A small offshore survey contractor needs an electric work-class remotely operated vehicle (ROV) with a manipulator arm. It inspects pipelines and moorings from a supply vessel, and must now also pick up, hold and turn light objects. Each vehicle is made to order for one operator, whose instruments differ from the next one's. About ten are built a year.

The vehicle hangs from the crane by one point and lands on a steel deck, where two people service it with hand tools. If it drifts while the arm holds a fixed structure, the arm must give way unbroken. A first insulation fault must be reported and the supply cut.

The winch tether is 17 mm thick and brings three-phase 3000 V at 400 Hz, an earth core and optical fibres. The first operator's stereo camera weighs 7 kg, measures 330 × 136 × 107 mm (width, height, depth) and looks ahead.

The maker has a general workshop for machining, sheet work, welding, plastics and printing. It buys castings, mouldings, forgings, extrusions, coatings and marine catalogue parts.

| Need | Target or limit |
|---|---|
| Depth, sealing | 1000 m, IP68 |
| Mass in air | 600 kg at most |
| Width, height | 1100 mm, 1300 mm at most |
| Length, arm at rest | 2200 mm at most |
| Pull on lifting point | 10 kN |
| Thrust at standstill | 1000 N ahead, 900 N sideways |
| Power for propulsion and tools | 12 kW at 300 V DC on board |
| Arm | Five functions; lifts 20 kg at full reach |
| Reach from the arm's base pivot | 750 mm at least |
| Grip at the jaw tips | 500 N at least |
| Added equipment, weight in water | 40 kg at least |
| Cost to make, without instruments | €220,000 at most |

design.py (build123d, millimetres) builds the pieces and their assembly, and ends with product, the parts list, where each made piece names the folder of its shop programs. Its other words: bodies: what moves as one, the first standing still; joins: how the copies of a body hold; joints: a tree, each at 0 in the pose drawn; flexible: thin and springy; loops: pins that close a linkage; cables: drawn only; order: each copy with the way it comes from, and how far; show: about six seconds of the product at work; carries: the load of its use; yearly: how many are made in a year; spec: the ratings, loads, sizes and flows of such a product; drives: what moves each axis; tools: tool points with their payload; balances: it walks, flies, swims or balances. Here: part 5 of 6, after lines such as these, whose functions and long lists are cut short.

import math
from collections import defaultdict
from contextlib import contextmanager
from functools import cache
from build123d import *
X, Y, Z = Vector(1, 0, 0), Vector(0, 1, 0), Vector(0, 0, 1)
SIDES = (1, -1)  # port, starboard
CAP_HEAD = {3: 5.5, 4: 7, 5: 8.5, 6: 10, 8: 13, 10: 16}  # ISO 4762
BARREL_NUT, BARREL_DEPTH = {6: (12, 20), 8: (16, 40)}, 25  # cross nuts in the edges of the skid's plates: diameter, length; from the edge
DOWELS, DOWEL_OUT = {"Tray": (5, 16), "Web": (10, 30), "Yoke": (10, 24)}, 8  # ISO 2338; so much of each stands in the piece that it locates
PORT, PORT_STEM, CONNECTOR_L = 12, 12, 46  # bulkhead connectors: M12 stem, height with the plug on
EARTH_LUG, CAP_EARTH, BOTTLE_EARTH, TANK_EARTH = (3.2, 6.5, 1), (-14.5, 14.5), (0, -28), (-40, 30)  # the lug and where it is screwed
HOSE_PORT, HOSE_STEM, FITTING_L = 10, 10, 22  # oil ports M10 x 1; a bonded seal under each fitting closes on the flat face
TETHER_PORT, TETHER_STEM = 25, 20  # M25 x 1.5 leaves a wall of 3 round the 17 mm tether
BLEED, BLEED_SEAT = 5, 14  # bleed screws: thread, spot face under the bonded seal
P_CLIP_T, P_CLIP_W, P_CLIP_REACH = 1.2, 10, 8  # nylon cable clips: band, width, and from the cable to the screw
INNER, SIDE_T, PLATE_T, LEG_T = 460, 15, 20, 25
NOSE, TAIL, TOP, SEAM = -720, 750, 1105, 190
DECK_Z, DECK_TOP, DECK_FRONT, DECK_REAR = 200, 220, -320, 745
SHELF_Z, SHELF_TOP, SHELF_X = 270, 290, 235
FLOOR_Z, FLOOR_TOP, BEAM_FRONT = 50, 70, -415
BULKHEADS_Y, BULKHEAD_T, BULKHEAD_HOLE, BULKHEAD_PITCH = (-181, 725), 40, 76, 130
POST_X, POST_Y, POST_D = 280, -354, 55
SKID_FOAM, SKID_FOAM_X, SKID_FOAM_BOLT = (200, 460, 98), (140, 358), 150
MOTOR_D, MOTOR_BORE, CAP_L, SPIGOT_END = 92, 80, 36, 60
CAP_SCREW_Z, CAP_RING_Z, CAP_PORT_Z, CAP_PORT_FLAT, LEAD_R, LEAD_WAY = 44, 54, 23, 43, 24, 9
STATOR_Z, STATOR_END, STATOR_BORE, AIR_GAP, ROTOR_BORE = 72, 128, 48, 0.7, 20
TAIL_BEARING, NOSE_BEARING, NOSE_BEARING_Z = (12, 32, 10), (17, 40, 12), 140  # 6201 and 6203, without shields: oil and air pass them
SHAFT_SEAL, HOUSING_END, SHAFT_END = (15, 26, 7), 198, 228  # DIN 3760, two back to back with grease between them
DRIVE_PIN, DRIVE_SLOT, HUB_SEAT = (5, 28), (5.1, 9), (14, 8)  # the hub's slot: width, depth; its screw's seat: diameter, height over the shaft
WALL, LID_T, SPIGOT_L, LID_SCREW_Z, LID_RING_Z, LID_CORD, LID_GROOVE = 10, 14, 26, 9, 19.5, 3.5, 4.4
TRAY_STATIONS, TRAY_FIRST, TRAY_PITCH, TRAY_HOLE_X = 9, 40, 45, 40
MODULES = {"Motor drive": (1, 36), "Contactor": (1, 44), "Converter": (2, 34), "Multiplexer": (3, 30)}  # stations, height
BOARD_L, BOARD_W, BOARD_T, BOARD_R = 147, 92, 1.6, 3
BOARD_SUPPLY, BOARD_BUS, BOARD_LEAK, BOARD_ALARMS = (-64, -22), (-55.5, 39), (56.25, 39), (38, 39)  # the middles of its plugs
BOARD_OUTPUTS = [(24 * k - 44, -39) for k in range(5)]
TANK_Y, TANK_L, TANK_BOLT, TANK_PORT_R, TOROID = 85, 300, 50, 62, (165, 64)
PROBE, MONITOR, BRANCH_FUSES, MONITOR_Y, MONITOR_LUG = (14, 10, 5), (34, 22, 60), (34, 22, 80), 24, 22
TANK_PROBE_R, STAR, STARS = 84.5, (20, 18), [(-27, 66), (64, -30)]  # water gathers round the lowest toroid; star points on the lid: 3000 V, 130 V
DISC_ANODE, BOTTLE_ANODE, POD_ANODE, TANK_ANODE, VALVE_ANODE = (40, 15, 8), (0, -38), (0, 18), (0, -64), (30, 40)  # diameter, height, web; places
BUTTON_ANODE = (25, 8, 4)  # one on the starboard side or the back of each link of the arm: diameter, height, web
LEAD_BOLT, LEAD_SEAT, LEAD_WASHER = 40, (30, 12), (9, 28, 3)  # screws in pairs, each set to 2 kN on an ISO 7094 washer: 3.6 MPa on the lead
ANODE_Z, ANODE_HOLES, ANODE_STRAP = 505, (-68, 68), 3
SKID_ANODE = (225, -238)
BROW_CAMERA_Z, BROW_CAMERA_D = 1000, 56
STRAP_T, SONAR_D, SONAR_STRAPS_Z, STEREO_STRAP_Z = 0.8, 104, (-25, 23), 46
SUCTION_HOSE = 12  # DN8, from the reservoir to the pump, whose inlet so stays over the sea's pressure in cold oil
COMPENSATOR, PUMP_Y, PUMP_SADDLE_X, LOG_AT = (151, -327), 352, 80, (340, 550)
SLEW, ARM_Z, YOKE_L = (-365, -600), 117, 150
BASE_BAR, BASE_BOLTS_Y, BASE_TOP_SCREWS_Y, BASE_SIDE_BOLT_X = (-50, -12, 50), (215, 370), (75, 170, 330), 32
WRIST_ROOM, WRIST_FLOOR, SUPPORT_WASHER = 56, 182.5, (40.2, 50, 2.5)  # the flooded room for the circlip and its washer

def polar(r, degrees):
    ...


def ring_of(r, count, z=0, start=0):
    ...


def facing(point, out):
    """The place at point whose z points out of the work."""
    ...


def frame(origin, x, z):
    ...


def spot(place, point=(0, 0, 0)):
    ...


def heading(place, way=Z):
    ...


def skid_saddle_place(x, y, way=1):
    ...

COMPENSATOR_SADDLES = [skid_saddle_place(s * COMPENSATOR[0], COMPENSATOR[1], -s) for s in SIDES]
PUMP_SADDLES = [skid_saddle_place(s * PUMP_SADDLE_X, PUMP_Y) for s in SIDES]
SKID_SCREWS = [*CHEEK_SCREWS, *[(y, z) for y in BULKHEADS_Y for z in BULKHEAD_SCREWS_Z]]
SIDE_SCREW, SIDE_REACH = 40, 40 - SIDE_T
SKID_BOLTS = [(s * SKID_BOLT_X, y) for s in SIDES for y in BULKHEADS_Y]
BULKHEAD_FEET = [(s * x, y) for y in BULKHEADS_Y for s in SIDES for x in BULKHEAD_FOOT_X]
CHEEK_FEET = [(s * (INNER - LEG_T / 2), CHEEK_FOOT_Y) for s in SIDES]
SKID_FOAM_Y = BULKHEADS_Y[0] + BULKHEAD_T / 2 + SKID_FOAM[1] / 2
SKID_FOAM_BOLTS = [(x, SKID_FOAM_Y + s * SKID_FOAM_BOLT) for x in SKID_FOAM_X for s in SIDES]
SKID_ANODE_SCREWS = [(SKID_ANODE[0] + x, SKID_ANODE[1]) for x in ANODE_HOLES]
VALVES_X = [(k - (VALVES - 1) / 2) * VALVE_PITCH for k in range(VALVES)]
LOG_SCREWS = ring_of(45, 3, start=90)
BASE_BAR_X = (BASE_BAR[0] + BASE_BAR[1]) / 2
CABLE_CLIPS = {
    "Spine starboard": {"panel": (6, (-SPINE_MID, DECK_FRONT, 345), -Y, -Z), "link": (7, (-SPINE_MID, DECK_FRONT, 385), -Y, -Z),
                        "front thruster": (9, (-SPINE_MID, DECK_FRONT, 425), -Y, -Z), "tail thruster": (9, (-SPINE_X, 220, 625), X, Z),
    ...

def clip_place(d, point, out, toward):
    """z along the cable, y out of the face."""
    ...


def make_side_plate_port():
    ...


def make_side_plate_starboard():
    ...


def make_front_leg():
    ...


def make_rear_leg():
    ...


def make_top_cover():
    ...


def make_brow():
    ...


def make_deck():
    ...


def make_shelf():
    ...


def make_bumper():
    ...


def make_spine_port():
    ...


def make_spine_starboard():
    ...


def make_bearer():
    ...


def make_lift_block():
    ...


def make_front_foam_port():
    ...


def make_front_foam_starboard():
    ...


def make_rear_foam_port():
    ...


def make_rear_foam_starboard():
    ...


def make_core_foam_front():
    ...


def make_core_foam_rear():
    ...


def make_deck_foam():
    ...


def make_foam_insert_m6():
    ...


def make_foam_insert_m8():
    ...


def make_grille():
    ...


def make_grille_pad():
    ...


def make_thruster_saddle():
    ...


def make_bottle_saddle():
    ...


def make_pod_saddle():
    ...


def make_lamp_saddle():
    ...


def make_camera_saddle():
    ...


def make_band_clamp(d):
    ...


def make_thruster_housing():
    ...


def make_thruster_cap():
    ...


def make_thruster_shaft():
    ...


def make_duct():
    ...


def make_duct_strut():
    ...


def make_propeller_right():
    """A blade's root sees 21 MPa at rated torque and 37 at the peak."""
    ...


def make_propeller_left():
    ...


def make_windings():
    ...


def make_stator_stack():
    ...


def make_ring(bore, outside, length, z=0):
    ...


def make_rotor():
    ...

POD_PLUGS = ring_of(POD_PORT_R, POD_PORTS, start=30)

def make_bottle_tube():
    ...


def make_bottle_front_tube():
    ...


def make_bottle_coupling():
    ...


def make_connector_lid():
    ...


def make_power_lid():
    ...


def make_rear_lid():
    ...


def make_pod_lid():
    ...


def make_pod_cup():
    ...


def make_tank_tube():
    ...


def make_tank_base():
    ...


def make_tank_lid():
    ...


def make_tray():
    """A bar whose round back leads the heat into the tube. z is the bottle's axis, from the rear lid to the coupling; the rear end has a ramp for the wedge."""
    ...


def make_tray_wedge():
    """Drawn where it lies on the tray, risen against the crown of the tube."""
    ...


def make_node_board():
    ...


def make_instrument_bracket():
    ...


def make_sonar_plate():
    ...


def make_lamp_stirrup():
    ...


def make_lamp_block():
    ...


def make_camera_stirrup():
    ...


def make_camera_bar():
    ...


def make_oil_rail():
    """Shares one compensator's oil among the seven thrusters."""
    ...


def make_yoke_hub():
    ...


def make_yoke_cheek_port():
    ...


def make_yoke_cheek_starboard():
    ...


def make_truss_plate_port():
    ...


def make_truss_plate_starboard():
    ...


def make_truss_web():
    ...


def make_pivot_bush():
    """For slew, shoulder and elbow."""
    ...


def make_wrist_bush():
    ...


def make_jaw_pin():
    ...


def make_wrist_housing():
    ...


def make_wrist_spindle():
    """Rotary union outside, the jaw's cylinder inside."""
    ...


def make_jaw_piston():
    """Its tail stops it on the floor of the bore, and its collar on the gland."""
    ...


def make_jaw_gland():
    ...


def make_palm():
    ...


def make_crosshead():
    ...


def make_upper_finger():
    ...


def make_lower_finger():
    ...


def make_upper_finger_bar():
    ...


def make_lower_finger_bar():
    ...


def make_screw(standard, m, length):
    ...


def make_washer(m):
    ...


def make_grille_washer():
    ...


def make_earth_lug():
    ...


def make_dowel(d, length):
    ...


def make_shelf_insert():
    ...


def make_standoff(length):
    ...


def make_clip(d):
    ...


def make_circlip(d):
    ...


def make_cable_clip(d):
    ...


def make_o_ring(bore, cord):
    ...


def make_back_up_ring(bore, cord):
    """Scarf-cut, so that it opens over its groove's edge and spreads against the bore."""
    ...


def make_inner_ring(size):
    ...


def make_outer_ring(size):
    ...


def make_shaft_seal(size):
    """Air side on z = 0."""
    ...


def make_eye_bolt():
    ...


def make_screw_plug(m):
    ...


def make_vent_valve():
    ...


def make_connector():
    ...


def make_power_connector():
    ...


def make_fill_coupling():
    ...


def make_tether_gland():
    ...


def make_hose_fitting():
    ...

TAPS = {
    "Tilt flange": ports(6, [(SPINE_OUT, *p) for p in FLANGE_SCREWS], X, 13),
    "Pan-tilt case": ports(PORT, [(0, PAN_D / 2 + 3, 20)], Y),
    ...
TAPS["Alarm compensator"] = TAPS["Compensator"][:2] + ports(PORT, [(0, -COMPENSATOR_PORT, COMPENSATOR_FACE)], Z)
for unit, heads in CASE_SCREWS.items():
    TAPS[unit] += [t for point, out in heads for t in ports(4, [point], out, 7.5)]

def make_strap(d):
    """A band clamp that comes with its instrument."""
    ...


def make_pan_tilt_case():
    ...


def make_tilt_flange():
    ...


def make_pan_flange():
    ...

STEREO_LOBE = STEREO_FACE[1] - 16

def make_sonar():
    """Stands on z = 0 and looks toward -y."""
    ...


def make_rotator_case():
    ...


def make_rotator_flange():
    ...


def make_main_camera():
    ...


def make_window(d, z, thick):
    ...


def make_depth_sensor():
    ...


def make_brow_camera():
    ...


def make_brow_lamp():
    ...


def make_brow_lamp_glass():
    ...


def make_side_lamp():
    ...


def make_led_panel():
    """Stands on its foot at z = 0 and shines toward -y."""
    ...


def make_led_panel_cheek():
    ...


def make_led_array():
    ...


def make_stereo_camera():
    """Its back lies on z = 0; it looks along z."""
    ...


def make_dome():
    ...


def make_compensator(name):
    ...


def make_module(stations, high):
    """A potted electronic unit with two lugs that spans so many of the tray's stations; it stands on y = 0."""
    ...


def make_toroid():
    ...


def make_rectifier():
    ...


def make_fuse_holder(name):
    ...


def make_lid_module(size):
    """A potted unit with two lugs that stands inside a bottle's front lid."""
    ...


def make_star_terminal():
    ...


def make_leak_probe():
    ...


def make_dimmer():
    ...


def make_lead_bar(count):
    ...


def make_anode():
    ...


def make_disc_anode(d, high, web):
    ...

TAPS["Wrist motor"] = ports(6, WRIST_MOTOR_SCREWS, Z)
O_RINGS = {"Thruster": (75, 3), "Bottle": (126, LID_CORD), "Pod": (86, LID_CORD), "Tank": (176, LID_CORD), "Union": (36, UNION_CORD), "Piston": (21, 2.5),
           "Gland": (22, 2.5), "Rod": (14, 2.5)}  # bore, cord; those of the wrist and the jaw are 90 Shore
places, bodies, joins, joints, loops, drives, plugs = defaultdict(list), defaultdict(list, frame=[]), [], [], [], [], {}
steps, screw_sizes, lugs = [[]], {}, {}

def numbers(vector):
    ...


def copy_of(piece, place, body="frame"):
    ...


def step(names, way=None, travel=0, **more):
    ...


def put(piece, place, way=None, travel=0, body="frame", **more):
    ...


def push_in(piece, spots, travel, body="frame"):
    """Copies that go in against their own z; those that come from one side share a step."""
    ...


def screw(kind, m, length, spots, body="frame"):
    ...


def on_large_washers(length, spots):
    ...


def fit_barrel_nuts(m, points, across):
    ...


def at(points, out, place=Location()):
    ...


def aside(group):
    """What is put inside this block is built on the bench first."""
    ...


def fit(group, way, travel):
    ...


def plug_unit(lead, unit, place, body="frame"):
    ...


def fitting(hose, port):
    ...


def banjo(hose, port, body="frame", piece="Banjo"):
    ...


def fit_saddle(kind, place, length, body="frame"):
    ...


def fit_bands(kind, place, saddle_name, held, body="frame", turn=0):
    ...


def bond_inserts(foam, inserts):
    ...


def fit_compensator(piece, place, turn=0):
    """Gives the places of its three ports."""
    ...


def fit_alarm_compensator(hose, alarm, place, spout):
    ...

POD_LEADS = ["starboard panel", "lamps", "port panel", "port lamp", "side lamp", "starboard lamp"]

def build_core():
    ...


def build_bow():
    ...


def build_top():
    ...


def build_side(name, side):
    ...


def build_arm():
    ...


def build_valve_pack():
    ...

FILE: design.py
def build_skid():
    build_arm()
    with aside("skid"):
        put("Skid floor", Pos(0, 0, FLOOR_Z))
        put("Skid beam", Pos(0, 0, FLOOR_Z), -Y, 50)
        step([copy_of("Skid bulkhead", Pos(0, y, 0)) for y in BULKHEADS_Y] + [copy_of("Skid cheek", Pos(s * (INNER - LEG_T / 2), 0, 0)) for s in SIDES]
             + [copy_of("Skid post", Pos(s * POST_X, POST_Y, FLOOR_TOP)) for s in SIDES], Z, 30)
        fit_barrel_nuts(8, [(*p, FLOOR_TOP + BARREL_DEPTH) for p in BULKHEAD_FEET] + [(*p, DECK_Z - BARREL_DEPTH) for p in SKID_BOLTS], Y)
        for p in CHEEK_FEET:
            fit_barrel_nuts(6, [(*p, FLOOR_TOP + BARREL_DEPTH)], X * math.copysign(1, p[0]))
        screw("Sunk", 8, 50, at([(*p, FLOOR_Z) for p in BULKHEAD_FEET], -Z))
        screw("Sunk", 6, 50, at([(*p, FLOOR_Z) for p in CHEEK_FEET], -Z))
        screw("Sunk", 8, 40, at([(s * POST_X, POST_Y, FLOOR_Z) for s in SIDES], -Z))
        for s, name in zip(SIDES, ("port", "starboard")):
            put(f"Skid side {name}", Pos(s * INNER, 0, 0), X * s, 30)
            screw("Sunk", 6, SIDE_SCREW, at([(s * (INNER + SIDE_T), *p) for p in SKID_SCREWS], X * s))
        put("Anode", frame((*SKID_ANODE, FLOOR_TOP), Y, Z), Z, 20)
        screw("Cap", 5, 12, at([(*p, FLOOR_TOP + ANODE_STRAP) for p in SKID_ANODE_SCREWS], Z))
        for k, x in enumerate(SKID_FOAM_X):
            with aside(f"skid foam {k + 1}"):
                bond_inserts(put("Skid foam", Pos(x, SKID_FOAM_Y, FLOOR_TOP)), {8: at([(x, SKID_FOAM_Y + s * SKID_FOAM_BOLT, FLOOR_TOP) for s in SIDES], -Z)})
            fit(f"skid foam {k + 1}", Z, 140)
        screw("Sunk", 8, 40, at([(*p, FLOOR_Z) for p in SKID_FOAM_BOLTS], -Z))
        build_valve_pack()
        fit_alarm_compensator("oil", "thruster alarm", COMPENSATOR_SADDLES[0], 150)
        outlet, vent, filler = fit_compensator("Compensator", COMPENSATOR_SADDLES[1], 180)
        banjo("reservoir", outlet, piece="Suction banjo")
        banjo("cover oil", vent * Rot(0, 0, 20))
        push_in("Fill coupling", [filler], 15)
        pump, holders = skid_saddle_place(0, PUMP_Y, -1), [fit_saddle("Skid", place, 25) for place in PUMP_SADDLES]
        unit = put("Pump", pump, Z, 120)
        for place, holder in zip(PUMP_SADDLES, holders):
            fit_bands("Skid", place, holder, unit)
        plug_unit("pump", "Pump", pump)
        pressure, back, inlet = [pump * facing(point, out) for _, point, out, _ in TAPS["Pump"][:3]]
        fitting("pressure", pressure)
        fitting("return", back)
        banjo("reservoir at pump", inlet, piece="Suction banjo")
        log = Pos(*LOG_AT, FLOOR_TOP) * Rot(0, 0, 120)
        put("Velocity log", log, Z, 140)
        screw("Sunk", 6, 30, at([(x, y, -PLATE_T) for x, y, _ in LOG_SCREWS], -Z, log))
        plug_unit("log", "Velocity log", log)
        fit("arm", Z, 200)
        for x, length in ((BASE_BAR_X, 60), (BASE_SIDE_BOLT_X, 35)):
            screw("Cap", 10, length, at([(SLEW[0] + x, SLEW[1] + y, FLOOR_Z) for y in BASE_BOLTS_Y], -Z))
    fit("skid", -Z, 150)
    on_large_washers(50, at([(*p, DECK_TOP) for p in SKID_BOLTS], Z))
    on_large_washers(60, at([(s * POST_X, POST_Y, SHELF_TOP) for s in SIDES], Z))


build_core()
build_bow()
build_top()
build_side("port", 1)
build_side("starboard", -1)
build_skid()


# 3 x 3000 V 400 Hz, 2.6 A: tether -> three toroids in the tank, both sides in star, the 130 V side in 6 mm2 -> rectifier. The stop button is on the
#     pilot's console: it opens the surface unit's breaker and, over the fibre, drops the contactor, as a lost link does.
# 300 V DC, 40 A: rectifier -> 50 A fuse in the tank -> power feed, 80 A pins -> contactor -> link wires -> eight motor drives (8 A, 14 A peak, each
#     fused; the controller keeps their sum under 40 A). All of it is 10 mm2, which sheds 5 W/m and runs 20 K warm at the fuse's 50 A. Seven drives feed a
#     thruster each, by a cable with its three phases and Hall sensors; the eighth feeds the pump.
#     The surface unit watches the insulation of the 3000 V side. Both poles of the bus float: a monitor in the power bottle watches them from the
#     contactor's input, reads that bottle's leak probe, and has the surface breaker opened at a first fault.
# Earth: the tether's core -> lid and base of the tank, load frame -> both feeds -> lid and tray of each bottle -> a core in each thruster's cable -> its
#     cap. Bottles, pod, tank, valve pack and each link of the arm have a zinc anode; thrusters and their saddles draw on them through the earth cores.
# 300 V DC, 2 A: rectifier -> fuse in the plus; plus and minus -> control feed -> converter.
# 24 V DC, 25 A: converter -> branch fuses, five ways that each limit their current, trip alone and are switched by the pilot. A short on one way and
#     full load on the others take 22 A, so the rail stays up:
#     12 A -> lamps cable -> dimmer in the pod -> five lamps (10 A);
#     6 A -> valves cable -> node board in the valve pack -> ten valve coils (0.5 A each, five at once);
#     5 A -> multiplexer, whose limited ports pass 24 V and data to the sonar, the four cameras, the depth sensor and the log (3.3 A);
#     4 A -> node board in the control bottle, whose outputs run pan, tilt and camera tilt, one for each way (2.1 A);
#     2 A -> link cable -> the contactor's coil and the monitor (0.5 A).
#     Each board has its own fuse and reads a leak probe, and the dimmer reads the pod's. The control bottle's board also reads the level switches of the
#     tank's and the thrusters' compensators and, by two cores of the control feed, the water probe on the tank's floor.
# Data: tether fibre -> multiplexer -> RS485 to the branch fuses and both node boards, by the lamps cable to the dimmer, and by the link cable to the drives
#     and the monitor. Arm and instruments are moved by sight; check valves hold the one, worms the others.
# Oil: pump -> pressure -> valves -> A (a cylinder's piston side) and B hoses -> cylinders, wrist motor and jaw -> valves -> return. Behind its check valve
#     each A and B line has a relief that vents into the valve cover and refills from it. One compensator is the pump's reservoir and keeps that cover
#     full. The second serves the tank alone, whose 2.2 l shrink by 65 ml in cold and depth. The third feeds the rail and the seven thrusters, whose 1 l
#     shrinks by 30 ml. All three are filled on the finished vehicle, through their couplings, until clear oil comes from the plugs of the valve cover and
#     the tank and from each thruster's two bleed screws; some 2 ml of air stay in a thruster.
# A cable of several cores is drawn as one; the plugs on modules and boards, and the ties that bind the hoses and the runs between the clips, are left out
DARK, BLUE, RED, PALE, EARTH = "black rubber", "#1f62c4 plastic", "#c8322a plastic", "#c9cdd1 plastic", "green plastic"
THRUSTERS = [j["name"] for j in joints if j["name"].endswith("thruster")]
WIRE = {4: 3.6, 6: 4.2, 10: 5.2}  # outside diameter of ETFE wire by its section in mm2
cables = []


def terminal(piece, point, out, copy=0):
    return "frame", places[piece][copy] * facing(point, out)


def on_module(piece, x, z, copy=0):
    return terminal(piece, (x, MODULES[piece][1], z), Y, copy)


def on_board(copy, socket_at, dx=0, dy=0):
    return terminal("Node board", (socket_at[0] + dx, socket_at[1] + dy, BOARD_T), Z, copy)


def beside(end, x, y=0):
    """One of several wires at the same connector."""
    body, place = plugs[end]
    return body, place * Pos(x, y, 0)


def on_lug(housing, turn=0):
    return "frame", lugs[housing] * Rot(0, 0, turn) * facing((CAP_HEAD[3] / 2, 0, EARTH_LUG[2] + 1), (2, 0, 1))


def on_probe(housing):
    return terminal("Leak probe", (0, 0, PROBE[2]), Z, ["tank", "control bottle", "power bottle", "pod", "valve pack"].index(housing))


def on_fuses(x, y):
    return terminal("Branch fuses", (x, y, BRANCH_FUSES[2]), Z)


def on_star(copy, k):
    return terminal("Star terminal", ring_of(STAR[0] / 4, 3, STAR[1])[k], Z, copy)


def tether_core(k):
    return terminal("Tether gland", [*ring_of(4, 4, -TETHER_STEM), (0, 0, -TETHER_STEM)][k], -Z)


def winding(copy, angle):
    """On a toroid's upper shoulder."""
    return terminal("Toroid", (*polar(TOROID[0] / 2 - 4, angle), TOROID[1] - 4), (*polar(1, angle), 1.5), copy)


def clipped(piece, name):
    return clip_place(*CABLE_CLIPS[piece][name])


def lay(d, finish, start, end, *way):
    """A cable between two plugs or terminals, in arcs through the points and clips of its way. A body's name among them carries the points after it."""
    (body, first), (last_body, last) = [plugs[e] if isinstance(e, str) else e for e in (start, end)]
    held = [[body, first.position, heading(first)]]
    for item in way:
        if isinstance(item, str):
            body = item
        elif isinstance(item, Location):
            along = heading(item) * math.copysign(1, heading(item).dot(item.position - held[-1][1]))
            held += [[body, item.position + along * (s * P_CLIP_W / 2), along] for s in (-1, 1)]
        else:
            held.append([body, Vector(item), None])
    held.append([last_body, last.position, -heading(last)])
    for before, here, after in zip(held, held[1:], held[2:]):
        if here[2] is None:
            a, b = here[1] - before[1], after[1] - here[1]
            here[2] = (a * (b.length / a.length) + b * (a.length / b.length)).normalized()
    cables.append({"d": d, "finish": finish, "through": [[name, numbers(point), numbers(along)] for name, point, along in held]})

# Inside the thrusters: the earth core to its lug; three phases and the Hall sensors' five-core lead from the connector through the cap to the windings
for copy, name in enumerate(THRUSTERS):
    way = [(0, LEAD_R - 1.5, CAP_PORT_Z + 6), (0, LEAD_R - 2, CAP_PORT_Z + 13), (0, LEAD_R - 2, SPIGOT_END - 5), (-3, LEAD_R - 3, SPIGOT_END + 3)]
    lay(1.3, EARTH, terminal("Thruster cap", (0, CAP_PORT_FLAT - PORT_STEM, CAP_PORT_Z - 3), -Y, copy), on_lug(name), *[spot(places["Thruster cap"][copy], p) for p in way])
    for x in (-1.7, 0, 1.7):
        start = terminal("Thruster cap", (x, CAP_PORT_FLAT - PORT_STEM, CAP_PORT_Z - 1), -Y, copy)
        way = [(x, LEAD_R + 0.5, CAP_PORT_Z + 5.5), (x, LEAD_R + 0.5, CAP_PORT_Z + 9), (x, LEAD_R, SPIGOT_END - 8)]
        lay(1.5, RED, start, terminal("Thruster cap", (x, LEAD_R + 2.5, STATOR_Z - 8), -Z, copy), *[spot(places["Thruster cap"][copy], p) for p in way])
    way = [(2.2, LEAD_R - 1.2, CAP_PORT_Z + 4), (2.2, LEAD_R - 2, CAP_PORT_Z + 12), (2.2, LEAD_R - 2, SPIGOT_END - 12), (2.5, LEAD_R - 1.7, SPIGOT_END - 2)]
    lay(2, BLUE, terminal("Thruster cap", (2.2, CAP_PORT_FLAT - PORT_STEM, CAP_PORT_Z - 2.8), -Y, copy),
        terminal("Thruster cap", (4.2, LEAD_R + 1.2, STATOR_Z - 7.4), (-1, -3, -3), copy), *[spot(places["Thruster cap"][copy], p) for p in way])

# Along the power tray: plus, minus and RS485 from each module to the next
chain = [*[("Motor drive", k) for k in range(TRAY_STATIONS - 1)], ("Contactor", 0)]
for (a, k), (b, n) in zip(chain, chain[1:]):
    for d, finish, x in ((WIRE[10], RED, -28), (WIRE[10], DARK, -20), (2, BLUE, 28)):
        ends = on_module(a, x, 3, k), on_module(b, x, -3, n)
        lay(d, finish, *ends, (ends[0][1].position + ends[1][1].position) / 2 + Z * 21)

# In the pod: from the leak probe and from each connector to the dimmer
lay(1.5, BLUE, on_probe("pod"), terminal("Lamp dimmer", (*polar(23, 60), 40), -Z))
for lead, (x, y, _) in zip(POD_LEADS, POD_PLUGS):
    lay(4, DARK, f"in {lead} at pod", terminal("Lamp dimmer", (0.8 * x, 0.8 * y, 40), -Z), spot(places["Pod lid"][0], (x, y, SPIGOT_L)))

# In the valve pack: each valve's two coils and their common plus, round the edge of the board to its plug
for k, (x, (u, v)) in enumerate(zip(VALVES_X, BOARD_OUTPUTS)):
    for dx in (-3.75, -1.25, 3.75):
        way = [(x + dx, v + 1, -7), (x + dx, v - 12, 4), ((x + u) / 2 + dx, v - 12, 13), (u + dx, v - 6, 18), (u + dx, v, 12)]
        lay(1.3, RED, terminal("Valve", (dx, -21, 32), -Y, k), on_board(1, (u, v), dx), *[spot(places["Node board"][1], p) for p in way])

# In the power bottle
lay(2, EARTH, beside("in power feed at power bottle", 0, -5), on_lug("power bottle"), (-325, -50, 420))
lay(2, EARTH, on_lug("power bottle", 100), on_lug("power bottle tray"), (-334, 57, 404))
lay(2, EARTH, on_lug("power bottle", -100), terminal("Insulation monitor", (0, -11, 45), -Y), (-324.5, -16, 408))
lay(3, DARK, terminal("Insulation monitor", (0, -4, MONITOR[2]), Z), terminal("Contactor", (0, 12, 19), Z), (-323, 116, 383))
lay(1.5, BLUE, on_probe("power bottle"), terminal("Insulation monitor", (8, 4, MONITOR[2]), Z))
lay(4, DARK, "in tail thruster at power bottle", on_module("Motor drive", 0, 0, 7), (-320, 31, 449), (-321, 136, 448))
lay(4, DARK, "in starboard front thruster at power bottle", on_module("Motor drive", -4, 0, 6), (-340, 38, 448), (-334, 160, 447))
lay(4, DARK, "in port front thruster at power bottle", on_module("Motor drive", 10, 0, 5), (-300, 47, 445), (-307, 177, 444))
lay(4, DARK, "in starboard side thruster at power bottle", on_module("Motor drive", -4, 0, 4), (-357, 58, 438), (-347, 195, 438), (-344, 266, 442), (-338, 319, 442))
lay(4, DARK, "in port side thruster at power bottle", on_module("Motor drive", 10, 0, 3), (-288, 79, 428), (-292, 228, 428), (-294, 299, 434), (-303, 360, 440))
lay(4, DARK, "in starboard rear thruster at power bottle", on_module("Motor drive", -4, 0, 2), (-361, 255, 422), (-359, 329, 427), (-347, 393, 438))
lay(4, DARK, "in port rear thruster at power bottle", on_module("Motor drive", 10, 0, 1), (-286, 278, 411), (-286, 360, 414), (-294, 429, 429), (-309, 480, 431))
lay(4, DARK, "in pump at power bottle", on_module("Motor drive", -4, 0, 0), (-349, 437, 435))
lay(WIRE[10], RED, beside("in power feed at power bottle", -3.5, 1), terminal("Contactor", (10, 23, 19), Z), (-325, 78, 397))
lay(WIRE[10], DARK, beside("in power feed at power bottle", 3.5, 1), terminal("Contactor", (-10, 23, 19), Z), (-325, 110, 402))
lay(3, BLUE, "in link at power bottle", on_module("Contactor", 20, 10), (-280, 16, 383), (-286, 87, 402), (-293, 124, 423), (-300, 151, 432))

# In the transformer tank
lay(3, EARTH, tether_core(4), on_lug("tank"), (-9, 77, 503))
lay(2, EARTH, on_lug("tank", -150), on_lug("tank base"), (-80.5, 55.5, 425.5), (-80.5, 59.5, 378))
lay(2, EARTH, on_lug("tank", -75), beside("in power feed at tank", 0, -5), (-54, 81, 507))
lay(2, EARTH, on_lug("tank", 75), beside("in control feed at tank", 0, -3), (17, 49, 484), (57, 82, 497))
lay(3, RED, tether_core(0), winding(0, 200), (-7, 84, 508), (-26, 75, 488), (-55, 61, 471), (-74, 52, 450), (-80, 51, 427), (-81, 53, 411), (-81, 54, 387))
lay(3, RED, tether_core(1), winding(1, 214), (-8, 72, 492), (-61, 46, 466), (-73, 38, 427))
lay(3, RED, tether_core(2), winding(2, 228), (-30, 54, 481), (-44, 32, 482))
lay(3, RED, winding(0, 242), on_star(0, 1), (-38, 7, 393), (-36, 7, 429))
lay(3, RED, winding(1, 256), on_star(0, 2), (-26, 4, 430))
lay(3, RED, winding(2, 270), on_star(0, 0))
lay(WIRE[6], DARK, winding(0, 100), terminal("Rectifier", (-12, 17, 14), Y), (-46, 157, 387), (-76, 110, 454))
lay(WIRE[6], DARK, winding(1, 86), terminal("Rectifier", (0, 17, 14), Y), (22, 169, 426), (55, 138, 459), (36, 83, 480))
lay(WIRE[6], DARK, winding(2, 72), terminal("Rectifier", (12, 17, 14), Y), (53, 109, 488), (32, 87, 488))
lay(WIRE[6], DARK, winding(0, 44), on_star(1, 2), (68, 138, 390), (72, 133, 430))
lay(WIRE[6], DARK, winding(1, 26), on_star(1, 0), (78, 120, 436))
lay(WIRE[6], DARK, winding(2, 8), on_star(1, 1), (81, 98, 458))
lay(WIRE[10], RED, terminal("Rectifier", (22, 10, 24), Z), terminal("Main fuse holder", (22, 0, 24), Z), (22, 137, 465))
lay(WIRE[10], RED, terminal("Main fuse holder", (-27, 0, 16), -X), beside("in power feed at tank", -3.5, 1), (-66, 87, 512))
lay(WIRE[10], DARK, terminal("Rectifier", (-22, 10, 24), Z), beside("in power feed at tank", 3.5, 1), (-62, 83, 467))
lay(3, RED, terminal("Rectifier", (27, 8, 16), X), terminal("Fuse holder", (-12, -7, 12), -Y), (33, 99, 494), (30, 96, 494))
lay(3, RED, terminal("Fuse holder", (22, 0, 14), X), beside("in control feed at tank", 1.8, 0.5), (60, 82, 508))
lay(3, DARK, terminal("Rectifier", (-22, 0, 24), Z), beside("in control feed at tank", -1.8, 0.5), (52, 91, 492))
lay(1.5, BLUE, on_probe("tank"), beside("in control feed at tank", 0, 3.5), (81, 58, 416), (82, 73, 447))
lay(2, BLUE, tether_core(3), "in fibre at tank", (-1, 53.5, 482.5))

# In the control bottle
lay(2, EARTH, beside("in control feed at control bottle", 0, -3), on_lug("control bottle"), (358, -236.5, 389))
lay(2, EARTH, on_lug("control bottle", 100), on_lug("control bottle tray"))
lay(4, RED, beside("in control feed at control bottle", 0, 1), on_module("Converter", 22, 50), (369, -114, 390), (363, 61, 413), (364, 148, 414), (360, 225, 428),
    (351, 278, 429))
lay(WIRE[4], RED, on_module("Converter", -14, 50), on_fuses(-4, -6), (266, 111.5, 394))
lay(WIRE[4], DARK, on_module("Converter", -24, 50), on_fuses(-12, -6), (292, 104, 417))
lay(4, RED, beside("in lamps at control bottle", 0, 2), on_fuses(4, -6), (326, 377, 450), (327, 350, 450), (330, 332, 432), (333, 350, 414), (336, 368, 432),
    (339, 350, 450), (339, 299, 449))
lay(2, BLUE, beside("in lamps at control bottle", 0, -3), on_module("Multiplexer", -10, 0), (321.5, 360.5, 446), (321, 355, 445), (319, 339, 429), (317, 355, 413),
    (315, 371, 429), (313, 355, 445), (312.5, 296.5, 432))
lay(3, BLUE, "in sonar at control bottle", on_module("Multiplexer", 0, 70), (308, -133, 447), (307, 16, 441), (308, 89, 444), (314, 142, 442))
lay(3, BLUE, "in brow camera at control bottle", on_module("Multiplexer", 10, 70), (331, -133, 449), (331, -61, 444), (330, 12, 444), (329, 89, 444),
    (330, 142, 439))
lay(3, BLUE, "in tether camera at control bottle", on_module("Multiplexer", 20, 70), (347, -129, 445), (345, 16, 446))
lay(3, BLUE, "in depth at control bottle", on_module("Multiplexer", 0, 96), (326, 8, 413))
lay(3, BLUE, "in fibre at control bottle", on_module("Multiplexer", 20, 10), (295, 388, 438), (295, 357, 443), (298, 342, 428), (300, 357, 413), (302, 372, 428),
    (305, 357, 443), (311, 334, 443))
lay(3, BLUE, "in main camera at control bottle", on_module("Multiplexer", -24, 70), (280, -137, 398), (286, -70, 409), (287, -1, 412), (287, 72, 415),
    (291, 134, 425), (298, 173, 421))
lay(3, BLUE, "in stereo at control bottle", on_module("Multiplexer", -24, 96), (301, -156, 370), (293, -102, 395), (291, -48, 410), (291, 29, 415), (294, 99, 424),
    (299, 144, 422))
lay(3, BLUE, "in log at control bottle", on_module("Multiplexer", -20, 10), (355, 388, 438), (356, 357, 443), (354, 342, 428), (351, 357, 413), (348, 372, 428),
    (346, 357, 443), (340, 341, 441))
lay(2.5, DARK, beside("in pan-tilt at control bottle", 2), on_board(0, BOARD_OUTPUTS[4]), (289, -177, 436), (287, -92.5, 422.5), (284, -47, 419), (283.5, -20, 411))
lay(2.5, DARK, beside("in pan-tilt at control bottle", -2), on_board(0, BOARD_OUTPUTS[1]), (286.5, -153, 436), (287, -44, 425.5), (284.5, 9.5, 422),
    (283.5, 45.5, 415.5))
lay(3, DARK, "in camera tilt at control bottle", on_board(0, BOARD_OUTPUTS[3]), (286, -169, 375), (291, -76, 409), (283, -5, 416))
lay(2, BLUE, beside("in link at control bottle", 2.5), on_module("Multiplexer", 24, 100), (350.5, 106.5, 416.5))
lay(3, DARK, beside("in link at control bottle", -2), on_fuses(12, -6), (358, -151, 417))
lay(3, RED, beside("in valves at control bottle", 2, -1), on_fuses(-12, 6), (338, -147, 374))
lay(3, DARK, beside("in valves at control bottle", -2, -1), on_fuses(-6, 6), (348, -206, 356), (349, -154, 357))
lay(2, BLUE, beside("in valves at control bottle", 0, 3), on_module("Multiplexer", 12, 100), (354.5, -147.5, 368), (359, -99.5, 396), (359.5, -51, 413.5),
    (359.5, 21, 417), (355, 90, 420), (348.5, 118.5, 423), (341, 141.5, 419.5))
lay(3, RED, on_fuses(0, 1), on_module("Multiplexer", -12, 100), (322, 58, 408))
lay(3, RED, on_fuses(-8, 0), on_board(0, BOARD_SUPPLY), (310, 20, 392))
lay(2, BLUE, on_fuses(8, 1), on_module("Multiplexer", 6, 104), (334, 74, 405))
lay(1.5, BLUE, "in thruster alarm at control bottle", on_board(0, BOARD_ALARMS, 5), (355, -51, 380))
lay(1.5, BLUE, "in tank alarm at control bottle", on_board(0, BOARD_ALARMS), (370, -41, 398))
lay(1.5, BLUE, beside("in control feed at control bottle", 3.2, -1), on_board(0, BOARD_ALARMS, -5), (358, -41, 395))
lay(2, BLUE, on_module("Multiplexer", 24, 40), on_board(0, BOARD_BUS), (364.5, 155, 422), (367.5, 120.5, 408))
lay(1.5, BLUE, on_probe("control bottle"), on_board(0, BOARD_LEAK), (327, -134, 354), (332.5, -133.5, 371.5), (339, -111.5, 393),
    (348.5, -83.5, 409.5), (361.5, -52, 416.5), (361, -29.5, 412))

# Supply, RS485 and leak probe in the valve pack
lay(1.5, BLUE, beside("in valves", -3), on_board(1, BOARD_BUS))
lay(2, RED, beside("in valves", 3), on_board(1, BOARD_SUPPLY, dy=-2), (-163, 70.5, 163), (-171.5, 51, 156.5))
lay(2, DARK, beside("in valves", 0), on_board(1, BOARD_SUPPLY, dy=2), (-165, 72.5, 163.5), (-172, 56, 157))
lay(1.5, BLUE, on_probe("valve pack"), on_board(1, BOARD_LEAK), (-40, 89, 151), (-51, 105.5, 153))

# Arm hoses
lay(6, DARK, "jaw A", "jaw A at valves", (-390, -924, 384), (-392, -902, 440), (-389, -884, 495), (-376, -878, 548), "upper arm", (-375, -674, 505),
    (-375, -668, 430), (-355, -700, 290), (-316, -706, 165), "frame", (-276, -490, 85), (-295, -460, 161), (-293, -456, 174), (-221, -306, 189))
lay(6, DARK, "wrist B", "wrist B at valves", (-368, -878, 548), "upper arm", (-367, -675, 504), (-368, -668, 430), (-348, -700, 290), (-309, -706, 165), "frame",
    (-269, -490, 85), (-285, -462, 153), (-283, -456, 174), (-243, -373, 193), (-246, -350, 183), (-153, 92, 179), (-133, 141, 174))
lay(6, DARK, "wrist A", "wrist A at valves", (-358, -879, 551), "upper arm", (-360, -672, 507), (-361, -668, 430), (-341, -700, 290), (-302, -706, 165), "frame",
    (-262, -490, 85), (-276, -462, 144), (-273, -456, 174), (-207, -264, 173), (-168, -210, 147))
lay(6, DARK, "jaw B", "jaw B at valves", (-340, -928, 382), (-338, -907, 438), (-345, -888, 494), (-351, -878, 549), "upper arm", (-352, -674, 505),
    (-354, -668, 430), (-334, -700, 290), (-295, -706, 165), "frame", (-255, -491, 86), (-268, -462, 145), (-263, -456, 174), (-244, -405, 194), (-242, -397, 193),
    (-231, -183, 148), (-225, 4, 114), (-227, 108, 96), (-193, 156, 80), (-126, 177, 81))
lay(6, DARK, "shoulder B", "shoulder B at valves", "frame", (-267, -490, 68), (-266, -484, 71), (-293, -444, 174), (-297, -442, 182), (-283, -187, 157),
    (-234, 119, 133))
lay(6, DARK, "shoulder A", "shoulder A at valves", "frame", (-257, -490, 68), (-255, -478, 74), (-283, -444, 174), (-286, -441, 184), (-245, -355, 178),
    (-220, -285, 159), (-158, -189, 128))
lay(6, DARK, "elbow B", "elbow B at valves", (-368, -881, 135), "frame", (-245, -488, 54), (-244, -477, 57), (-273, -444, 174), (-277, -440, 185), (-249, -363, 173),
    (-236, -150, 143), (-188, 152, 124))
lay(6, DARK, "elbow A", "elbow A at valves", (-360, -884, 124), "frame", (-243, -482, 46), (-230, -444, 85), (-263, -444, 174), (-256, -425, 211), (-230, -364, 194),
    (-224, -294, 148), (-160, -199, 121))
lay(6, DARK, "slew A", "slew A at valves", "frame", (-226, -138, 106))
lay(6, DARK, "slew B", "slew B at valves", "frame", (-312, -310, 114), (-309, -301, 116), (-210, 157, 113), (-208, 162, 112), (-162, 175, 89))

# Oil lines
lay(7, DARK, "pressure", "pressure at valves", (-200, 316, 149), (-189, 302, 150), (9, 84, 137))
lay(7, DARK, "return", "return at valves", (-215, 307, 135))
lay(SUCTION_HOSE, PALE, "reservoir", "reservoir at pump", (-116, -185, 150), (-138, -80, 170), (-148, 10, 186), (-159, 135, 189), (-168, 255, 171))
lay(6, PALE, "oil", "oil at rail", (78, -233, 212), (104, 160, 237))
lay(6, PALE, "tank oil", "oil at tank", (30, -102, 458), (25, -18, 573), (25, 20, 595))
lay(6, DARK, "tail thruster at rail", "tail thruster oil", (25, 361, 349), (89, 406, 742), (83, 411, 774))
lay(6, DARK, "port rear thruster at rail", "port rear thruster oil", (99, 393, 319), (347, 476, 665), (356, 479, 677))
lay(6, DARK, "starboard rear thruster at rail", "starboard rear thruster oil", (-109, 398, 338), (-316, 467, 628))
lay(6, DARK, "port side thruster at rail", "port side thruster oil", (109, 163, 394))
lay(6, DARK, "starboard side thruster at rail", "starboard side thruster oil", (-110, 164, 394))
lay(6, DARK, "port front thruster at rail", "port front thruster oil", (96, 125, 315), (126, -188, 551))
lay(6, DARK, "starboard front thruster at rail", "starboard front thruster oil", (-103, 108, 332), (-121, -173, 542))
lay(6, PALE, "cover oil", "cover oil at valves", (-104, -180, 153))

# Feeds
lay(16, DARK, "power feed at tank", "power feed at power bottle", (-74, 39, 671), (-97, -29, 629), (-116, -30, 552), (-169, -96, 408), (-194, -165, 372), (-257, -225, 379))
lay(7, DARK, "control feed at tank", "control feed at control bottle", (86, 46, 622), (95, 32, 618), (132, -45, 582), clipped("Spine port", "control feed"),
    (182, -203, 538), (231, -262, 506), (283, -320, 471), (306, -343, 453))
lay(7, BLUE, "link at power bottle", "link at control bottle", (-241, -264, 416), clipped("Spine starboard", "link"), (44, -336, 374), (214, -341, 380),
    (283, -363, 383), (343, -388, 392))
lay(5, BLUE, "fibre at tank", "fibre at control bottle", (9, 33, 616), (39, 69, 614), (77, 121, 599), (109, 178, 600), (136, 286, 590),
    clipped("Spine port", "fibre"), (225, 421, 464), (237, 458, 454), (272, 493, 441))

# Thrusters and pump
lay(9, DARK, "starboard front thruster", "starboard front thruster at power bottle", (-325, -204, 448))
lay(9, DARK, "starboard rear thruster", "starboard rear thruster at power bottle", (-341, 333, 540), (-343, 244, 532), (-347, 22, 516), (-352, -105, 496),
    (-359, -152, 473), (-363, -164, 460))
lay(9, DARK, "starboard side thruster", "starboard side thruster at power bottle", (-466, -38, 727), (-430, -50, 666), (-324, -44, 691), (-261, -60, 670),
    (-283, -148, 521), (-343, -179, 459))
lay(9, DARK, "tail thruster", "tail thruster at power bottle", (1, 639, 712), (-6, 545, 643), (-66, 380, 639), clipped("Spine starboard", "tail thruster"),
    (-110, 55, 607), (-188, -89, 532), (-278, -185, 471))
lay(9, DARK, "port front thruster", "port front thruster at power bottle", (94, -360, 406), clipped("Spine starboard", "front thruster"), (-249, -281, 443))
lay(9, DARK, "port side thruster", "port side thruster at power bottle", (470, -50, 700), (334, -64, 670), (192, -14, 716), clipped("Spine port", "side thruster"),
    (129, 8, 590), (68, -6, 569), (-122, -51, 527), (-173, -109, 498), (-228, -184, 459))
lay(9, DARK, "port rear thruster", "port rear thruster at power bottle", (234, 396, 588), clipped("Spine port", "rear thruster"), (131, 172, 604), (88, 79, 592),
    (-69, -34, 547), (-148, -71, 499), (-209, -154, 454), (-221, -164, 445))
lay(9, DARK, "pump", "pump at power bottle", (198, 315, 82), (194, 315, 81), (102, 317, 90), (-152, 113, 204), clipped("Spine starboard", "pump"), (-216, -118, 295))

# Instruments
lay(7, BLUE, "brow camera", "brow camera at control bottle", (10, -407, 1041), (64, -340, 972), (103, -334, 855), (128, -352, 723), (159, -378, 706),
    (158, -420, 646), (191, -440, 562), (240, -426, 514), (284, -404, 475))
lay(6, BLUE, "tether camera", "tether camera at control bottle", (93, -562, 923), (104, -556, 926), (122, -468, 936), (120, -385, 903), (117, -359, 863),
    (107, -344, 815), (106, -338, 745), (156, -353, 695), (197, -378, 636), (228, -394, 587), (290, -390, 514))
lay(7, BLUE, "main camera", "main camera at control bottle", "frame", (70, -300, 480), (107, -320, 408), (164, -359, 378))
lay(7, BLUE, "depth", "depth at control bottle", (195, -395, 484))
lay(7, BLUE, "camera tilt", "camera tilt at control bottle", (132, -329, 445), (142, -331, 434), (173, -345, 405), (221, -364, 377), (252, -365, 372))
lay(7, DARK, "stereo", "stereo at control bottle", (28, -294, 337), (44, -295, 340), (104, -321, 356), (180, -345, 376), (221, -357, 381), (270, -367, 375),
    (286, -362, 369))
lay(7, BLUE, "sonar", "sonar at control bottle", (-1, -349, 879), "mast", (-15, -391, 797), (-30, -442, 731), (-50, -470, 668), "frame", (-52, -502, 606),
    (54, -517, 560), (158, -465, 540))
lay(7, BLUE, "pan-tilt", "pan-tilt at control bottle", (-25, -357, 638), (-63, -382, 641), (-58, -429, 634), "frame", (-54, -492, 592), (53, -514, 549),
    (158, -465, 531))
lay(5, DARK, "tank alarm", "tank alarm at control bottle", (98, -318, 324), (185, -330, 356), (305, -352, 378))
lay(5, DARK, "thruster alarm", "thruster alarm at control bottle", (21, -266, 220), (117, -324, 299), (222, -339, 315))
lay(7, BLUE, "log", "log at control bottle", (389, 644, 207))
lay(7, DARK, "valves", "valves at control bottle", (-132, 211, 159), (-92, 201, 177), (-49, 107, 192), clipped("Deck", "valves below"), (144, -6, 195),
    (194, -57, 227), clipped("Deck", "valves above"), (219, -207, 277), (266, -273, 317), (296, -345, 325), (334, -365, 349))

# Lamps
lay(6, DARK, "side lamp", "side lamp at pod", (75, -482, 798), (97, -408, 773), (122, -355, 716), (171, -280, 693), (199, -162, 688), (244, -74, 665))
lay(6, BLUE, "port panel", "port panel at pod", (394, -316, 405), (399, -277, 442), (386, -224, 468), (320, -42, 520))
lay(6, DARK, "port lamp", "port lamp at pod", (132, -647, 1043), clipped("Top cover", "port lamp"), (113, -388, 930), (115, -348, 805), (132, -325, 713),
    (172, -247, 676), (219, -112, 657))
lay(6, DARK, "starboard lamp", "starboard lamp at pod", (-157, -664, 1010), (-95, -641, 1036), clipped("Top cover", "starboard lamp"), (-9, -425, 1047),
    (67, -353, 957), (86, -340, 834), (109, -344, 725), (180, -296, 702), (224, -156, 666), (293, -9, 617))
lay(6, BLUE, "starboard panel", "starboard panel at pod", (-308, -336, 345), (-224, -329, 344), clipped("Spine starboard", "panel"), (-12, -325, 367),
    (107, -330, 381), (194, -314, 384), (236, -268, 402), (256, -189, 450), (296, -89, 489))
lay(8, DARK, "lamps at pod", "lamps at control bottle", (319, 75, 525), (344, 83, 494), (338, 197, 496), (325, 286, 504), (322, 385, 511), (322, 493, 507),
    (324, 499, 467))

# Bonding of the tank and the anodes to the load frame
lay(3, EARTH, on_lug("tank bond"), "starboard rear bearer bolt", (-91, 123, 550), (-94, 125, 547), (-246, 229, 343))
lay(3, DARK, "starboard anode", "starboard bearer bolt", (-434, -376, 413), (-430, -327, 376), (-428, -303, 340), (-415, -274, 312), (-328, -187, 304))
lay(3, DARK, "port anode", "port bearer bolt", (436, -377, 412), (427, -347, 380), (423, -310, 340), (407, -281, 311), (327, -198, 304), (294, -148, 301))

# The tether comes up through the lifting hatch and lies aft on the cover in its grip sleeve; the winch and the console are left out
SLEEVE_D = 44
sleeve = [("frame", facing((0, y, TOP + SLEEVE_D / 2), way)) for y, way in ((175, -Y), (175, Y), (400, -Y))]
lay(17, "#d9c64a plastic", terminal("Tether gland", (0, 0, -16), Z), sleeve[0], *[(0, TANK_Y, z) for z in (700, 1025, 1037)], (0, 111, 1101))
lay(SLEEVE_D, "#9a968e plastic", *sleeve[1:])
for s in SIDES:  # the sleeve's two legs take the tether's pull to the lifting eye
    lay(4, "stainless steel", ("frame", sleeve[0][1] * Pos(0, s * 16, 0)), terminal("Lift eye", (s * 5.7, 33.7, 39), (s, 1, 0)), (s * 20, 95, 1095))


def copies(name, piece):
    return [place * piece for place in places[name]]


if __name__ == "__main__":
    assembly = Compound(children=[
        *copies("Deck", make_deck()),  # Deck
        *copies("Cable clip 7", make_cable_clip(7)),  # Cable clip 7
        *copies("Button screw M4x12", make_screw("ISO7380", 4, 12)),  # Button screw M4x12
        *copies("Oil rail", make_oil_rail()),  # Oil rail
        *copies("Bearer", make_bearer()),  # Bearer
        *copies("Spine port", make_spine_port()),  # Spine port
        *copies("Cable clip 9", make_cable_clip(9)),  # Cable clip 9
        *copies("Cable clip 5", make_cable_clip(5)),  # Cable clip 5
        *copies("Spine starboard", make_spine_starboard()),  # Spine starboard
        *copies("Cable clip 6", make_cable_clip(6)),  # Cable clip 6
        *copies("Cap screw M8x60", make_screw("ISO4762", 8, 60)),  # Cap screw M8x60
        *copies("Tank lid", make_tank_lid()),  # Tank lid
        *copies("Tank O-ring", make_o_ring(*O_RINGS["Tank"])),  # Tank O-ring
        *copies("Earth lug", make_earth_lug()),  # Earth lug
        *copies("Cap screw M3x6", make_screw("ISO4762", 3, 6)),  # Cap screw M3x6
        *copies("Rectifier", make_rectifier()),  # Rectifier
        *copies("Cap screw M5x16", make_screw("ISO4762", 5, 16)),  # Cap screw M5x16
        *copies("Fuse holder", make_fuse_holder("Fuse holder")),  # Fuse holder
        *copies("Main fuse holder", make_fuse_holder("Main fuse holder")),  # Main fuse holder
        *copies("Star terminal", make_star_terminal()),  # Star terminal
        *copies("Disc anode", make_disc_anode(*DISC_ANODE)),  # Disc anode
        *copies("Cap screw M3x8", make_screw("ISO4762", 3, 8)),  # Cap screw M3x8
        *copies("Tether gland", make_tether_gland()),  # Tether gland
        *copies("Port plug", make_screw_plug(HOSE_PORT)),  # Port plug
        *copies("Connector", make_connector()),  # Connector
        *copies("Fibre connector", make_connector()),  # Fibre connector
        *copies("Power connector", make_power_connector()),  # Power connector
        *copies("Hose fitting", make_hose_fitting()),  # Hose fitting
        *copies("Tank base", make_tank_base()),  # Tank base
        *copies("Toroid", make_toroid()),  # Toroid
        *copies("Washer M10", make_washer(10)),  # Washer M10
        *copies("Cap screw M10x210", make_screw("ISO4762", 10, 210)),  # Cap screw M10x210
        *copies("Tank tube", make_tank_tube()),  # Tank tube
        *copies("Sunk screw M5x16", make_screw("ISO10642", 5, 16)),  # Sunk screw M5x16
        *copies("Washer M8", make_washer(8)),  # Washer M8
        *copies("Cap screw M8x40", make_screw("ISO4762", 8, 40)),  # Cap screw M8x40
        *copies("Alarm compensator", make_compensator("Alarm compensator")),  # Alarm compensator
        *copies("Fill coupling", make_fill_coupling()),  # Fill coupling
        *copies("Core foam front", make_core_foam_front()),  # Core foam front
        *copies("Foam insert M6", make_foam_insert_m6()),  # Foam insert M6
        *copies("Sunk screw M6x40", make_screw("ISO10642", 6, 40)),  # Sunk screw M6x40
        *copies("Core foam rear", make_core_foam_rear()),  # Core foam rear
        *copies("Foam insert M8", make_foam_insert_m8()),  # Foam insert M8
        *copies("Thruster shaft", make_thruster_shaft()),  # Thruster shaft
        *copies("Rotor", make_rotor()),  # Rotor
        *copies("Nose bearing inner ring", make_inner_ring(NOSE_BEARING)),  # Nose bearing inner ring
        *copies("Nose bearing outer ring", make_outer_ring(NOSE_BEARING)),  # Nose bearing outer ring
        *copies("Tail bearing inner ring", make_inner_ring(TAIL_BEARING)),  # Tail bearing inner ring
        *copies("Tail bearing outer ring", make_outer_ring(TAIL_BEARING)),  # Tail bearing outer ring
        *copies("Thruster cap", make_thruster_cap()),  # Thruster cap
        *copies("Thruster O-ring", make_o_ring(*O_RINGS["Thruster"])),  # Thruster O-ring
        *copies("Oil plug", make_screw_plug(8)),  # Oil plug
        *copies("Thruster housing", make_thruster_housing()),  # Thruster housing
        *copies("Stator stack", make_stator_stack()),  # Stator stack
        *copies("Stator windings", make_windings()),  # Stator windings
        *copies("Sunk screw M4x12", make_screw("ISO10642", 4, 12)),  # Sunk screw M4x12
        *copies("Shaft seal", make_shaft_seal(SHAFT_SEAL)),  # Shaft seal
        *copies("Drive pin", make_dowel(*DRIVE_PIN)),  # Drive pin
        *copies("Propeller right", make_propeller_right()),  # Propeller right
        *copies("Washer M6", make_washer(6)),  # Washer M6
        *copies("Cap screw M6x20", make_screw("ISO4762", 6, 20)),  # Cap screw M6x20
        *copies("Duct", make_duct()),  # Duct
        *copies("Duct strut", make_duct_strut()),  # Duct strut
        *copies("Sunk screw M5x80", make_screw("ISO10642", 5, 80)),  # Sunk screw M5x80
        *copies("Thruster saddle", make_thruster_saddle()),  # Thruster saddle
        *copies("Cap screw M8x35", make_screw("ISO4762", 8, 35)),  # Cap screw M8x35
        *copies("Band clamp 92", make_band_clamp(92)),  # Band clamp 92
        *copies("Lift block", make_lift_block()),  # Lift block
        *copies("Sunk screw M10x40", make_screw("ISO10642", 10, 40)),  # Sunk screw M10x40
        *copies("Lift eye", make_eye_bolt()),  # Lift eye
        *copies("Deck foam", make_deck_foam()),  # Deck foam
        *copies("Shelf", make_shelf()),  # Shelf
        *copies("Shelf insert", make_shelf_insert()),  # Shelf insert
        *copies("Cap screw M8x110", make_screw("ISO4762", 8, 110)),  # Cap screw M8x110
        *copies("Bottle coupling", make_bottle_coupling()),  # Bottle coupling
        *copies("Bottle O-ring", make_o_ring(*O_RINGS["Bottle"])),  # Bottle O-ring
        *copies("Tray", make_tray()),  # Tray
        *copies("Tray wedge", make_tray_wedge()),  # Tray wedge
        *copies("Tray dowel", make_dowel(*DOWELS["Tray"])),  # Tray dowel
        *copies("Cap screw M5x80", make_screw("ISO4762", 5, 80)),  # Cap screw M5x80
        *copies("Converter", make_module(*MODULES["Converter"])),  # Converter
        *copies("Multiplexer", make_module(*MODULES["Multiplexer"])),  # Multiplexer
        *copies("Standoff 10", make_standoff(10)),  # Standoff 10
        *copies("Node board", make_node_board()),  # Node board
        *copies("Leak probe", make_leak_probe()),  # Leak probe
        *copies("Connector lid", make_connector_lid()),  # Connector lid
        *copies("Power lid", make_power_lid()),  # Power lid
        *copies("Branch fuses", make_lid_module(BRANCH_FUSES)),  # Branch fuses
        *copies("Rear lid", make_rear_lid()),  # Rear lid
        *copies("Vent valve", make_vent_valve()),  # Vent valve
        *copies("Insulation monitor", make_lid_module(MONITOR)),  # Insulation monitor
        *copies("Bottle front tube", make_bottle_front_tube()),  # Bottle front tube
        *copies("Bottle tube", make_bottle_tube()),  # Bottle tube
        *copies("Bottle saddle", make_bottle_saddle()),  # Bottle saddle
        *copies("Cap screw M8x30", make_screw("ISO4762", 8, 30)),  # Cap screw M8x30
        *copies("Band clamp 150", make_band_clamp(150)),  # Band clamp 150
        *copies("Motor drive", make_module(*MODULES["Motor drive"])),  # Motor drive
        *copies("Contactor", make_module(*MODULES["Contactor"])),  # Contactor
        *copies("Blanking plug", make_screw_plug(PORT)),  # Blanking plug
        *copies("Short lead bar", make_lead_bar(1)),  # Short lead bar
        *copies("Long lead bar", make_lead_bar(3)),  # Long lead bar
        *copies("Lead washer", make_ring(*LEAD_WASHER)),  # Lead washer
        *copies("Cap screw M8x50", make_screw("ISO4762", 8, 50)),  # Cap screw M8x50
        *copies("Cap screw M8x130", make_screw("ISO4762", 8, 130)),  # Cap screw M8x130
        *copies("Cap screw M8x170", make_screw("ISO4762", 8, 170)),  # Cap screw M8x170
        *copies("Bumper", make_bumper()),  # Bumper
        *copies("Sunk screw M8x70", make_screw("ISO10642", 8, 70)),  # Sunk screw M8x70
        *copies("Camera bar", make_camera_bar()),  # Camera bar
        *copies("Stereo camera", make_stereo_camera()),  # Stereo camera
        *copies("Stereo dome", make_dome()),  # Stereo dome
        *copies("Stereo strap", make_strap(STEREO_LOBE)),  # Stereo strap
        *copies("Button screw M4x6", make_screw("ISO7380", 4, 6)),  # Button screw M4x6
        *copies("Cap screw M6x30", make_screw("ISO4762", 6, 30)),  # Cap screw M6x30
        *copies("Sunk screw M8x60", make_screw("ISO10642", 8, 60)),  # Sunk screw M8x60
        *copies("LED panel", make_led_panel()),  # LED panel
        *copies("LED array", make_led_array()),  # LED array
        *copies("LED panel cheek", make_led_panel_cheek()),  # LED panel cheek
        *copies("Instrument bracket", make_instrument_bracket()),  # Instrument bracket
        *copies("Rotator case", make_rotator_case()),  # Rotator case
        *copies("Rotator flange", make_rotator_flange()),  # Rotator flange
        *copies("Tilt flange", make_tilt_flange()),  # Tilt flange
        *copies("Pan-tilt case", make_pan_tilt_case()),  # Pan-tilt case
        *copies("Pan flange", make_pan_flange()),  # Pan flange
        *copies("Depth sensor", make_depth_sensor()),  # Depth sensor
        *copies("Sunk screw M6x20", make_screw("ISO10642", 6, 20)),  # Sunk screw M6x20
        *copies("Camera saddle", make_camera_saddle()),  # Camera saddle
        *copies("Main camera", make_main_camera()),  # Main camera
        *copies("Main camera window", make_window(MOTOR_D - 18, 62, 6)),  # Main camera window
        *copies("Sonar plate", make_sonar_plate()),  # Sonar plate
        *copies("Sunk screw M6x16", make_screw("ISO10642", 6, 16)),  # Sunk screw M6x16
        *copies("Sonar", make_sonar()),  # Sonar
        *copies("Sonar strap", make_strap(SONAR_D)),  # Sonar strap
        *copies("Cap screw M8x25", make_screw("ISO4762", 8, 25)),  # Cap screw M8x25
        *copies("Top cover", make_top_cover()),  # Top cover
        *copies("Brow", make_brow()),  # Brow
        *copies("Lamp block", make_lamp_block()),  # Lamp block
        *copies("Lamp stirrup", make_lamp_stirrup()),  # Lamp stirrup
        *copies("Button screw M6x35", make_screw("ISO7380", 6, 35)),  # Button screw M6x35
        *copies("Brow lamp", make_brow_lamp()),  # Brow lamp
        *copies("Brow lamp glass", make_brow_lamp_glass()),  # Brow lamp glass
        *copies("Button screw M6x12", make_screw("ISO7380", 6, 12)),  # Button screw M6x12
        *copies("Camera stirrup", make_camera_stirrup()),  # Camera stirrup
        *copies("Button screw M6x20", make_screw("ISO7380", 6, 20)),  # Button screw M6x20
        *copies("Brow camera", make_brow_camera()),  # Brow camera
        *copies("Brow camera window", make_window(BROW_CAMERA_D - 12, 66, 5)),  # Brow camera window
        *copies("Front foam port", make_front_foam_port()),  # Front foam port
        *copies("Propeller left", make_propeller_left()),  # Propeller left
        *copies("Grille pad", make_grille_pad()),  # Grille pad
        *copies("Grille", make_grille()),  # Grille
        *copies("Grille washer", make_grille_washer()),  # Grille washer
        *copies("Button screw M6x25", make_screw("ISO7380", 6, 25)),  # Button screw M6x25
        *copies("Lamp saddle", make_lamp_saddle()),  # Lamp saddle
        *copies("Cap screw M6x35", make_screw("ISO4762", 6, 35)),  # Cap screw M6x35
        *copies("Side lamp", make_side_lamp()),  # Side lamp
        *copies("Band clamp 70", make_band_clamp(70)),  # Band clamp 70
        *copies("Rear foam port", make_rear_foam_port()),  # Rear foam port
        *copies("Pod lid", make_pod_lid()),  # Pod lid
        *copies("Pod O-ring", make_o_ring(*O_RINGS["Pod"])),  # Pod O-ring
        *copies("Lamp dimmer", make_dimmer()),  # Lamp dimmer
        *copies("Pod cup", make_pod_cup()),  # Pod cup
        *copies("Pod saddle", make_pod_saddle()),  # Pod saddle
        *copies("Band clamp 110", make_band_clamp(110)),  # Band clamp 110
        *copies("Side plate port", make_side_plate_port()),  # Side plate port
        *copies("Front leg", make_front_leg()),  # Front leg
        *copies("Rear leg", make_rear_leg()),  # Rear leg
        *copies("Anode", make_anode()),  # Anode
        *copies("Cap screw M5x20", make_screw("ISO4762", 5, 20)),  # Cap screw M5x20
        *copies("Front foam starboard", make_front_foam_starboard()),  # Front foam starboard
        *copies("Rear foam starboard", make_rear_foam_starboard()),  # Rear foam starboard
        *copies("Side plate starboard", make_side_plate_starboard()),  # Side plate starboard
        *copies("Yoke hub", make_yoke_hub()),  # Yoke hub
        *copies("Yoke dowel", make_dowel(*DOWELS["Yoke"])),  # Yoke dowel
        *copies("Yoke cheek port", make_yoke_cheek_port()),  # Yoke cheek port
        *copies("Sunk screw M8x30", make_screw("ISO10642", 8, 30)),  # Sunk screw M8x30
        *copies("Yoke cheek starboard", make_yoke_cheek_starboard()),  # Yoke cheek starboard

        *copies("Button anode", make_disc_anode(*BUTTON_ANODE)),  # Button anode
        *copies("Button screw M5x12", make_screw("ISO7380", 5, 12)),  # Button screw M5x12
        *copies("Truss plate port", make_truss_plate_port()),  # Truss plate port
        *copies("Pivot bush", make_pivot_bush()),  # Pivot bush
        *copies("Truss plate starboard", make_truss_plate_starboard()),  # Truss plate starboard
        *copies("Truss web", make_truss_web()),  # Truss web
        *copies("Web dowel", make_dowel(*DOWELS["Web"])),  # Web dowel
        *copies("Sunk screw M6x30", make_screw("ISO10642", 6, 30)),  # Sunk screw M6x30
        *copies("Jaw piston", make_jaw_piston()),  # Jaw piston
        *copies("Piston O-ring", make_o_ring(*O_RINGS["Piston"])),  # Piston O-ring
        *copies("Piston back-up ring", make_back_up_ring(*O_RINGS["Piston"])),  # Piston back-up ring
        *copies("Jaw gland", make_jaw_gland()),  # Jaw gland
        *copies("Gland O-ring", make_o_ring(*O_RINGS["Gland"])),  # Gland O-ring
        *copies("Wrist spindle", make_wrist_spindle()),  # Wrist spindle
        *copies("Union O-ring", make_o_ring(*O_RINGS["Union"])),  # Union O-ring
        *copies("Union back-up ring", make_back_up_ring(*O_RINGS["Union"])),  # Union back-up ring
        *copies("Rod O-ring", make_o_ring(*O_RINGS["Rod"])),  # Rod O-ring
        *copies("Rod back-up ring", make_back_up_ring(*O_RINGS["Rod"])),  # Rod back-up ring
        *copies("Palm", make_palm()),  # Palm
        *copies("Crosshead", make_crosshead()),  # Crosshead
        *copies("Lower finger", make_lower_finger()),  # Lower finger
        *copies("Lower finger bar", make_lower_finger_bar()),  # Lower finger bar
        *copies("Button screw M5x16", make_screw("ISO7380", 5, 16)),  # Button screw M5x16
        *copies("Button screw M5x20", make_screw("ISO7380", 5, 20)),  # Button screw M5x20
        *copies("Upper finger", make_upper_finger()),  # Upper finger
        *copies("Upper finger bar", make_upper_finger_bar()),  # Upper finger bar
        *copies("Wrist housing", make_wrist_housing()),  # Wrist housing
        *copies("Wrist bush", make_wrist_bush()),  # Wrist bush
        *copies("Bleed screw", make_screw_plug(BLEED)),  # Bleed screw
        *copies("Support washer", make_ring(*SUPPORT_WASHER)),  # Support washer
        *copies("Circlip 40", make_circlip(40)),  # Circlip 40
        *copies("Jaw pin", make_jaw_pin()),  # Jaw pin
        *copies("Clip 12", make_clip(12)),  # Clip 12
